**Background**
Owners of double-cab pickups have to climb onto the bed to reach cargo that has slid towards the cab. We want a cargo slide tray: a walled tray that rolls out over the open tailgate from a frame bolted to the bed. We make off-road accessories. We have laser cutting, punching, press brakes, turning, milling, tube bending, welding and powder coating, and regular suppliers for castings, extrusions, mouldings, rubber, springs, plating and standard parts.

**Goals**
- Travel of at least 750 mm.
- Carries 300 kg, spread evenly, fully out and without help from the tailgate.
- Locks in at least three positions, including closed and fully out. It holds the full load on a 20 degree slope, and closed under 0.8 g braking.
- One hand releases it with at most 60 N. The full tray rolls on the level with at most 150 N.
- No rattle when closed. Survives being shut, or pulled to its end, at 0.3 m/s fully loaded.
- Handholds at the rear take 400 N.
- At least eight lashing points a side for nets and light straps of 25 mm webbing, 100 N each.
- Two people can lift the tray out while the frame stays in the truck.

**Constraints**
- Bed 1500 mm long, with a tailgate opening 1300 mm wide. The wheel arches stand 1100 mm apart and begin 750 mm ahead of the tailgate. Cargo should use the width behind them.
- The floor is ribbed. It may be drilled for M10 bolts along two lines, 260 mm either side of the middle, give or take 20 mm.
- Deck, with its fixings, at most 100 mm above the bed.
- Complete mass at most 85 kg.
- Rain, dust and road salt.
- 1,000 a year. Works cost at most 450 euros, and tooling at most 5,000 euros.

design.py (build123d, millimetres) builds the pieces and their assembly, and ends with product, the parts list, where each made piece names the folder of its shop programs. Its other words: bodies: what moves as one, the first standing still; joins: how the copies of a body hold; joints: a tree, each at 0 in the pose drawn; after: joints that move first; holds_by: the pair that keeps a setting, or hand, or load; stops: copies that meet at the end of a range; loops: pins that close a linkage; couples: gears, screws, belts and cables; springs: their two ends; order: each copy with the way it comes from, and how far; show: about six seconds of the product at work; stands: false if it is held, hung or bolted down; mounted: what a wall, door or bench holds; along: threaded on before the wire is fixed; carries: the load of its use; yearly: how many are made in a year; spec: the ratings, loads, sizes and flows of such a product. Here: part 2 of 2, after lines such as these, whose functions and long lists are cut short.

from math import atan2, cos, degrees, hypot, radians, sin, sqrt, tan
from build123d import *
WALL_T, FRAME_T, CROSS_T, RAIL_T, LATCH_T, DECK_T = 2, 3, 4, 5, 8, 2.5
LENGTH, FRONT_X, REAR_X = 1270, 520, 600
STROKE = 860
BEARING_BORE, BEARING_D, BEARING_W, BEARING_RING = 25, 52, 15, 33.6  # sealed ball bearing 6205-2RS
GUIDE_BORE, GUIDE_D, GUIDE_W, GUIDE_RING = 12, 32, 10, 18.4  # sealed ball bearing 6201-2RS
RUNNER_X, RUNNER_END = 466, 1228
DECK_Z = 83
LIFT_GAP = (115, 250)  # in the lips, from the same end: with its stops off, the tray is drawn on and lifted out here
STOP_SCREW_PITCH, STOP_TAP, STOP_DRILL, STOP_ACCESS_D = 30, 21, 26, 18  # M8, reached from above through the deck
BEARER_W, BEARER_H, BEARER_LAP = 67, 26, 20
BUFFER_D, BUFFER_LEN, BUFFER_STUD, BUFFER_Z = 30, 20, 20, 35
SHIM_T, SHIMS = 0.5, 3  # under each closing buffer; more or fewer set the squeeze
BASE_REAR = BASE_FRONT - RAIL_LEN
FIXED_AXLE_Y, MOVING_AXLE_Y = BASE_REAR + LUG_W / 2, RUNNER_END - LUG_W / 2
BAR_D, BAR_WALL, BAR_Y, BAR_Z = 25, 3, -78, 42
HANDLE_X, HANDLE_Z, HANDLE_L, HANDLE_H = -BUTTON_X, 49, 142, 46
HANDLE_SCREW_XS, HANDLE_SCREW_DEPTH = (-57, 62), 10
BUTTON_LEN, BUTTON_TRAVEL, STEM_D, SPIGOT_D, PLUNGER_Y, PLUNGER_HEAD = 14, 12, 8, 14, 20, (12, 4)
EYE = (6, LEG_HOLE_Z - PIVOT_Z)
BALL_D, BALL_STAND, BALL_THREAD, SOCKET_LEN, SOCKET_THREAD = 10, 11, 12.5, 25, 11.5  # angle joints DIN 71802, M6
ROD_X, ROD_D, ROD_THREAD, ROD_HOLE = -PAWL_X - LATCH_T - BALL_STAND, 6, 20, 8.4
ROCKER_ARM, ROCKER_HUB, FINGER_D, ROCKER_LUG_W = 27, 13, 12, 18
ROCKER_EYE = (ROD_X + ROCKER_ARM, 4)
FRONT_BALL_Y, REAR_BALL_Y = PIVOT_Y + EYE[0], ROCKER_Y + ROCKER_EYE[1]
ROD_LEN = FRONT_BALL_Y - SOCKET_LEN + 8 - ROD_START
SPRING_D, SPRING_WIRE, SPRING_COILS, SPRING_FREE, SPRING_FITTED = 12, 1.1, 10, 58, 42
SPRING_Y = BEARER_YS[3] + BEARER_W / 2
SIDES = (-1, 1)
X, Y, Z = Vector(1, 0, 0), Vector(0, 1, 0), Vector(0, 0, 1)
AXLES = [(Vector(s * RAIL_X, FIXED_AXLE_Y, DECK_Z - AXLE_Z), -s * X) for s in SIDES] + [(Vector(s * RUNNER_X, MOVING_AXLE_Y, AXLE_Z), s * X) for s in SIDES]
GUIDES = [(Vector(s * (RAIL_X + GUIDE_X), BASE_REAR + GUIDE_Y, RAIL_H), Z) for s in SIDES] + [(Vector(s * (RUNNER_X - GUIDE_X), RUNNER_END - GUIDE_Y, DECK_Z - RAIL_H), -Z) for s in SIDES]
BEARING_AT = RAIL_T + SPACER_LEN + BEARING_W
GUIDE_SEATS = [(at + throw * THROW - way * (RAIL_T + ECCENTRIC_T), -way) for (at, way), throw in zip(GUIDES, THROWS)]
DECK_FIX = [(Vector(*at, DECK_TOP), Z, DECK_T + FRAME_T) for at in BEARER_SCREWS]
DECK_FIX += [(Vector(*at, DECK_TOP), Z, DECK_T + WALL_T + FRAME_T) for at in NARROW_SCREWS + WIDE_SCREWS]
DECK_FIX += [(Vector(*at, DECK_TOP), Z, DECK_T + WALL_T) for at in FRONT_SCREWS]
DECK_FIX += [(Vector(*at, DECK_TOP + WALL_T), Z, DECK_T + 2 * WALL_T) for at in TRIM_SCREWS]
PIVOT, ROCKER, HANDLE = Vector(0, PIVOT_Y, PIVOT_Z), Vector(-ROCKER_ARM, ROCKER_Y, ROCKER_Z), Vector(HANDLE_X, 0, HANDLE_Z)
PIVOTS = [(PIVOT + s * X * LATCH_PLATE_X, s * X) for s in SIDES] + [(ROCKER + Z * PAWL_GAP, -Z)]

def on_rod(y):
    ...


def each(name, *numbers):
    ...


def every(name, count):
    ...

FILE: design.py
def made(name, material="mild steel S235", finish="black paint", **more):
    return {name: {"folder": name.lower().replace(" ", "_"), "material": material, "finish": finish, **more}}


def bought(what, *names, **more):
    return {name: {"bought": what, **more} for name in names}


def thread(male, d, pitch, start, end):
    return {"male": male, "d": d, "pitch": pitch, "from": start, "to": end}


def put(copies, way, travel=300):
    return {"put": copies, "from": way, "travel": travel}


def lead(copies, *path):
    return {"put": copies, "path": path}

def running_gear(n):
    """The steps that bolt load bearing n and guide bearing n to their rail or runner."""
    out, up = AXLES[n - 1][1], GUIDES[n - 1][1]
    way_in = (-out * 80, -Z * 150)
    return [lead(each("Axle spacer", n), *way_in), lead([f"Load bearing inner ring-{n}", f"Load bearing outer ring-{n}"], *way_in),
            lead(each("Axle bush", n), *way_in), lead(each("Axle screw", n), *way_in), lead(each("Axle nut", n), out * 80, Z * 150),
            lead(each("Guide eccentric", n), *way_in), lead([f"Guide bearing inner ring-{n}", f"Guide bearing outer ring-{n}"], -up * (GUIDE_W + 1), *way_in),
            lead(each("Guide washer", n), *way_in), lead(each("Guide nut", n), *way_in), put(each("Guide screw", n), up, 150)]


def pivot(n):
    """The steps that bolt pivot bush n in."""
    return [lead(each(name, n), PIVOTS[n - 1][1] * 40, -Z * 100) for name in ("Pivot bush", "Lock washer", "Pivot bolt")]


STAINLESS = {"material": "stainless steel 304", "finish": "stainless steel"}
STUD = {"material": "steel C45", "finish": "zinc steel", "grams": 9, "threads": [thread(True, 6, 1, [0, 0, -BALL_STAND], [0, 0, -BALL_STAND - BALL_THREAD])]}
SOCKET = {"material": "mild steel S235", "finish": "zinc steel", "grams": 16, "threads": [thread(False, 6, 1, [0, 0, SOCKET_LEN], [0, 0, SOCKET_LEN - SOCKET_THREAD])]}
DOOR_HANDLE = "push-button grab handle for vehicle doors, non-locking, 12 mm plunger stroke, chromed zinc"
GEAR = ("Axle bush", "Load bearing inner ring", "Axle spacer", "Axle screw", "Axle nut", "Guide screw", "Guide eccentric", "Guide bearing inner ring", "Guide washer", "Guide nut")
BEARERS = [*every("Bearer", 4), "Front bearer-1"]
RAILS, RUNNERS = ["Left rail-1", "Right rail-1"], ["Left runner-1", "Right runner-1"]
OUTRIGGERS = [each("Short outrigger", 1, 2, 3) + each("Long outrigger", 1, 2), each("Short outrigger", 4, 5, 6) + each("Long outrigger", 3, 4)]
DECK_SCREWS, DECK_NUTS = every("Deck screw", len(DECK_FIX)), every("Deck nut", len(DECK_FIX))
LIFT_OUT = RUNNER_END - BASE_REAR - (LIFT_GAP[0] + LIFT_GAP[1] / 2)  # beyond fully out, where each lip's gap faces the other's bearings

product = {
    "name": "Pull-out cargo tray",
    "yearly": 1000,
    "pieces": {
        **made("Left rail", "structural steel S355"), **made("Right rail", "structural steel S355"),
        **made("Left runner", "structural steel S355"), **made("Right runner", "structural steel S355"),
        **made("Crossmember"), **made("Lock bar", "structural steel S355"), **made("Bearer"), **made("Front bearer"),
        **made("Short outrigger"), **made("Long outrigger"),
        **made("Stop", finish="zinc steel", threads=[thread(False, 8, 1.25, [0, s * STOP_SCREW_PITCH / 2, 0], [0, s * STOP_SCREW_PITCH / 2, -STOP_TAP]) for s in SIDES]),
        **made("Left wall"), **made("Right wall"), **made("Front wall"), **made("Edge trim"), **made("Fascia"),
        **made("End plate", "structural steel S355"), **made("Pull bar"),
        **made("Deck", "aluminium 5052-H32", "aluminium"),
        **made("Latch plate", threads=[thread(False, 8, 1.25, [0, 0, 0], [-LATCH_T, 0, 0])]),
        **made("Pawl", "structural steel S355", "zinc steel", threads=[thread(False, 6, 1, [0, *EYE], [-LATCH_T, *EYE])]),
        **made("Pawl tooth", "structural steel S355", "zinc steel"),
        **made("Rocker", finish="zinc steel", threads=[thread(False, 6, 1, [*ROCKER_EYE, 0], [*ROCKER_EYE, -LATCH_T])]),
        **made("Rocker lug", threads=[thread(False, 8, 1.25, [0, 0, 0], [0, 0, LATCH_T])]),
        **made("Axle bush", "free-cutting steel 11SMnPb30", "zinc steel"),
        **made("Axle spacer", "free-cutting steel 11SMnPb30", "zinc steel"),
        **made("Pivot bush", "free-cutting steel 11SMnPb30", "zinc steel"),
        **made("Pull rod", **STAINLESS, threads=[thread(True, 6, 1, [0, 0, 0], [0, 0, ROD_THREAD]), thread(True, 6, 1, [0, 0, ROD_LEN], [0, 0, ROD_LEN - ROD_THREAD])]),
        **made("Spring", **STAINLESS),
        **bought("BEARING 6205", "Load bearing inner ring", "Load bearing outer ring"),
        **bought("BEARING 6201", "Guide bearing inner ring", "Guide bearing outer ring"),
        **bought("eccentric bush for guide wheels, 12 mm seat, M8", "Guide eccentric", material="steel C45", finish="zinc steel", grams=10),
        **bought("shim washer 8.4x30x0.5", "Buffer shim", material="mild steel S235", finish="zinc steel", grams=2.5),
        **bought("DIN 25201 wedge lock washer pair M8", "Lock washer", material="steel C45", finish="zinc steel", grams=1.5),
        **bought("ISO4762 M12x40", "Axle screw", finish="zinc steel"), **bought("ISO7040 M12", "Axle nut"),
        **bought("ISO7380 M8x35", "Guide screw", finish="zinc steel"), **bought("ISO7089 M8", "Guide washer"), **bought("ISO7040 M8", "Guide nut", "Buffer nut"),
        **bought("ISO7380 M8x20", "Stop bolt", finish="zinc steel"), **bought("ISO4017 M8x25", "Pivot bolt"),
        **bought("ISO7380 M6x12", "Wall screw", **STAINLESS), **bought("ISO7380 M6x16", "End plate screw", **STAINLESS), **bought("ISO7380 M6x20", "Deck screw", **STAINLESS),
        **bought("ISO7040 M6", "Wall nut", "End plate nut", **STAINLESS),
        **bought("DIN 6926 flange lock nut M6", "Deck nut", **STAINLESS, grams=4, threads=[thread(False, 6, 1, [0, 0, 0], [0, 0, 6.5])]),
        **bought("ISO7380 M4x10", "Handle screw", **STAINLESS), **bought("ISO4026 M4x5", "Collar screw", **STAINLESS), **bought("ISO4035 M6", "Rod nut"),
        **bought("DIN 705 shaft collar 6", "Collar", **STAINLESS, grams=5, threads=[thread(False, 4, 0.7, [3, 0, 4], [6, 0, 4])]),
        # the buffer's plate and stud are steel, bonded to the rubber
        **bought("rubber buffer 30x20 with M8 stud, 40 Shore A, 80 N/mm", "Buffer", material="rubber NR", finish="black rubber", grams=32, threads=[thread(True, 8, 1.25, [0, 0, 0], [0, 0, -BUFFER_STUD])]),
        **bought("DIN 71802 angle ball joint M6", "Angle joint stud", **STUD), **bought("DIN 71802 angle ball joint M6", "Angle joint socket", **SOCKET),
        **bought(DOOR_HANDLE, "Handle button", material="zinc", finish="chrome", grams=40),
        **bought(DOOR_HANDLE, "Handle housing", material="zinc", finish="chrome", grams=350,
                 threads=[thread(False, 4, 0.7, [x, 0, 0], [x, -HANDLE_SCREW_DEPTH, 0]) for x in HANDLE_SCREW_XS]),
    },

    "bodies": {
        "base": [*RAILS, *every("Crossmember", 3), "Lock bar-1"],
        "tray": [*RUNNERS, *BEARERS, *OUTRIGGERS[0], *OUTRIGGERS[1], *every("Latch plate", 2), "Rocker lug-1", "Spring-1",
                 *every("Pivot bush", 3), *every("Lock washer", 3), *every("Pivot bolt", 3),
                 *[copy for name in GEAR for copy in each(name, 3, 4)], *every("Stop", 2), *every("Stop bolt", 4),
                 "Left wall-1", "Right wall-1", "Front wall-1", "Deck-1", "Edge trim-1", "Fascia-1", "Handle housing-1", "Pull bar-1",
                 *every("Handle screw", 2), *every("End plate", 2), *every("End plate screw", 4), *every("End plate nut", 4),
                 *every("Wall screw", 6), *every("Wall nut", 6), *DECK_SCREWS, *DECK_NUTS],
        "button": ["Handle button-1"],
        "rocker": ["Rocker-1", "Angle joint stud-2"],
        "pawl": [*every("Pawl", 2), "Pawl tooth-1", "Angle joint stud-1"],
        "rod": ["Pull rod-1", *every("Angle joint socket", 2), *every("Rod nut", 2), "Collar-1", "Collar screw-1"],
        **{f"roller {n}": each("Load bearing outer ring", n) for n in (1, 2, 3, 4)},
        **{f"guide {n}": each("Guide bearing outer ring", n) for n in (1, 2, 3, 4)},
    },
    "joins": [
        # Thread locker holds the angle joints' studs, the stop bolts, the collar screw and the handle screws, which are listed as threads only
        # MIG welds
        *[[cross, rail, "weld"] for cross in every("Crossmember", 3) for rail in RAILS],
        *[["Lock bar-1", cross, "weld"] for cross in every("Crossmember", 2)],
        *[[member, runner, "weld"] for member in BEARERS for runner in RUNNERS],
        *[[member, runner, "weld"] for members, runner in zip(OUTRIGGERS, RUNNERS) for member in members],
        *[[plate, member, "weld"] for plate in every("Latch plate", 2) for member in BEARERS[3:]],
        ["Rocker lug-1", "Bearer-1", "weld"],
        *[["Pull bar-1", plate, "weld"] for plate in every("End plate", 2)],
        *[["Pawl tooth-1", cheek, "weld"] for cheek in every("Pawl", 2)],
    ],
    "joints": [
        {"name": "slide", "type": "slide", "on": "base", "moves": "tray", "at": [0, (FIXED_AXLE_Y + MOVING_AXLE_Y) / 2, DECK_Z / 2], "axis": Y,
         "range": [0, STROKE], "after": {"release": BUTTON_TRAVEL}, "holds_by": ["Pawl tooth-1", "Lock bar-1"]},
        {"name": "release", "type": "slide", "on": "tray", "moves": "button", "at": [0, 0, HANDLE_Z], "axis": Y, "range": [0, BUTTON_TRAVEL]},
        {"name": "rocker", "type": "hinge", "on": "tray", "moves": "rocker", "at": ROCKER - Z * LATCH_T / 2, "axis": Z},
        {"name": "pawl", "type": "hinge", "on": "tray", "moves": "pawl", "at": PIVOT, "axis": X},
        {"name": "rod", "type": "ball", "on": "rocker", "moves": "rod", "at": on_rod(REAR_BALL_Y), "axis": Y},
        *[{"name": f"roller {n}", "type": "hinge", "on": "base" if n < 3 else "tray", "moves": f"roller {n}", "at": at - way * (BEARING_AT - BEARING_W / 2), "axis": X}
          for n, (at, way) in enumerate(AXLES, 1)],
        *[{"name": f"guide {n}", "type": "hinge", "on": "base" if n < 3 else "tray", "moves": f"guide {n}", "at": at + way * GUIDE_W / 2, "axis": Z}
          for n, (at, way) in enumerate(GUIDE_SEATS, 1)],
    ],
    "loops": [{"type": "ball", "between": ["rod", "pawl"], "at": on_rod(FRONT_BALL_Y), "axis": X},
              # the spring keeps the rocker's round finger on the plunger's flat head, across which it slides as in a slot
              {"type": "slot", "between": ["button", "rocker"], "at": [0, PLUNGER_Y + FINGER_D / 2, HANDLE_Z], "axis": Z, "along": X}],
    "couples": [{"follows": f"roller {n}", "drive": "slide", "friction": True, "between": [f"Load bearing outer ring-{n}", rolled_on]}
                for n, rolled_on in enumerate(RUNNERS + RAILS, 1)],
    "stops": [{"joint": "slide", "at": 0, "between": ["Stop-1", "Buffer-3"]}, {"joint": "slide", "at": STROKE, "between": ["Stop-1", "Buffer-1"]},
              *[{"joint": "release", "at": at, "between": ["Handle button-1", "Handle housing-1"]} for at in (0, BUTTON_TRAVEL)]],
    "springs": [{"copy": "Spring-1", "from": ["tray", on_rod(SPRING_Y)], "to": ["rod", on_rod(SPRING_Y + SPRING_FITTED)]}],
    "order": [  # the tray is built on trestles; each weldment is coated before anything is screwed to it
        put(every("Crossmember", 3), Z), put(RAILS[:1], -X), put(RAILS[1:], X), put(["Lock bar-1"], Z),
        *[put(each("Buffer shim", 2 * k + 1, 2 * k + 2), -Y, 100) for k in range(SHIMS)], put(each("Buffer", 1, 2), -Y, 100), put(each("Buffer", 3, 4), Y, 100),
        lead(each("Buffer nut", 1, 2), Y * 20, Z * 100), lead(each("Buffer nut", 3, 4), -Y * 20, Z * 100),
        *running_gear(1), *running_gear(2),
        {"group": "tray", "steps": [
            put(BEARERS, Z), put(RUNNERS[:1], -X), put(RUNNERS[1:], X), put([*every("Latch plate", 2), "Rocker lug-1"], -Z),
            put(OUTRIGGERS[0], -X), put(OUTRIGGERS[1], X), *running_gear(3), *running_gear(4),
            {"group": "pawl", "steps": [put(["Pawl tooth-1"], Z), put(["Pawl-1"], -X), put(["Pawl-2"], X)]},
            put(["@pawl"], -Z), *pivot(1), *pivot(2), lead(["Angle joint stud-1", "Angle joint socket-1"], -X * 40, -Z * 100),
            # nut, spring and collar are held in line while the rod is fed through the bearers and screwed into its socket
            put(["Rod nut-1"], -Z, 100), put(["Spring-1"], Z, 100), put(["Collar-1"], Z, 100), put(["Pull rod-1"], -Y, LENGTH),
            put(["Collar screw-1"], -Z, 100), put(["Rod nut-2"], -Y, 100), put(["Angle joint stud-2", "Angle joint socket-2"], -Y, 100),
            put(["Left wall-1", "Right wall-1"], Z), put(["Fascia-1"], -Y), put(each("Wall screw", 5, 6), -Y), lead(each("Wall nut", 5, 6), Y * 15, -Z * 100),
            put(["Front wall-1"], Y), put(["Deck-1"], Z),
            lead(each("Wall screw", 1, 2), X * 40, Z * 150), lead(each("Wall screw", 3, 4), -X * 40, Z * 150),
            put(each("Wall nut", 1, 2), -X), put(each("Wall nut", 3, 4), X), put(["Edge trim-1"], Z), put(DECK_SCREWS, Z), put(DECK_NUTS, -Z, 100),
            put(["Handle housing-1", "Handle button-1"], -Y), lead(every("Handle screw", 2), Y * 15, -Z * 100), put(["Rocker-1"], -Z, 100), *pivot(3),
            {"group": "pull bar", "steps": [put(["Pull bar-1"], Z), put(["End plate-1"], -X), put(["End plate-2"], X)]},
            put(["@pull bar"], -Y), put(each("End plate screw", 1, 2), -X), put(each("End plate screw", 3, 4), X),
            lead(each("End plate nut", 1, 2), X * 15, Y * 25, -Z * 100), lead(each("End plate nut", 3, 4), -X * 15, Y * 25, -Z * 100)]},
        # as in the truck: the base is bolted down bare, the tray is lowered in at the tailgate and pushed on, and the stops go in from above and ahead
        lead(["@tray"], -Y * LIFT_OUT, Z * 300),
        lead(every("Stop", 2), -Z * (BEARER_H - FRAME_T + 1), Y * 200, Z * 100), put(every("Stop bolt", 4), Z),
    ],
    "show": [{"move": {"release": BUTTON_TRAVEL}, "seconds": 0.5}, {"move": {"slide": STROKE}, "seconds": 2}, {"move": {"release": 0}, "seconds": 0.5},
             {"move": {"release": BUTTON_TRAVEL}, "seconds": 0.5}, {"move": {"slide": 0}, "seconds": 2}, {"move": {"release": 0}, "seconds": 0.5}],
    "carries": [{"on": ["Deck-1"], "newtons": 2940}],
    "stands": False,
    "mounted": every("Crossmember", 3),  # by six M10 bolts, which the installer fits and which aren't drawn
    "spec": {"size": [1213, 2238, 181], "grams": 75000, "work": [{"drive": "release", "by": "finger", "out": "pawl", "travel": 22}],
             "loads": [*[{"on": "Pull bar-1", "newtons": 400, "way": way, "at": [0, BAR_Y, BAR_Z]} for way in (-Y, -Z)],
                       {"joint": "slide", "newtons": 1200}]},  # the full tray on a slope of 20 degrees
}
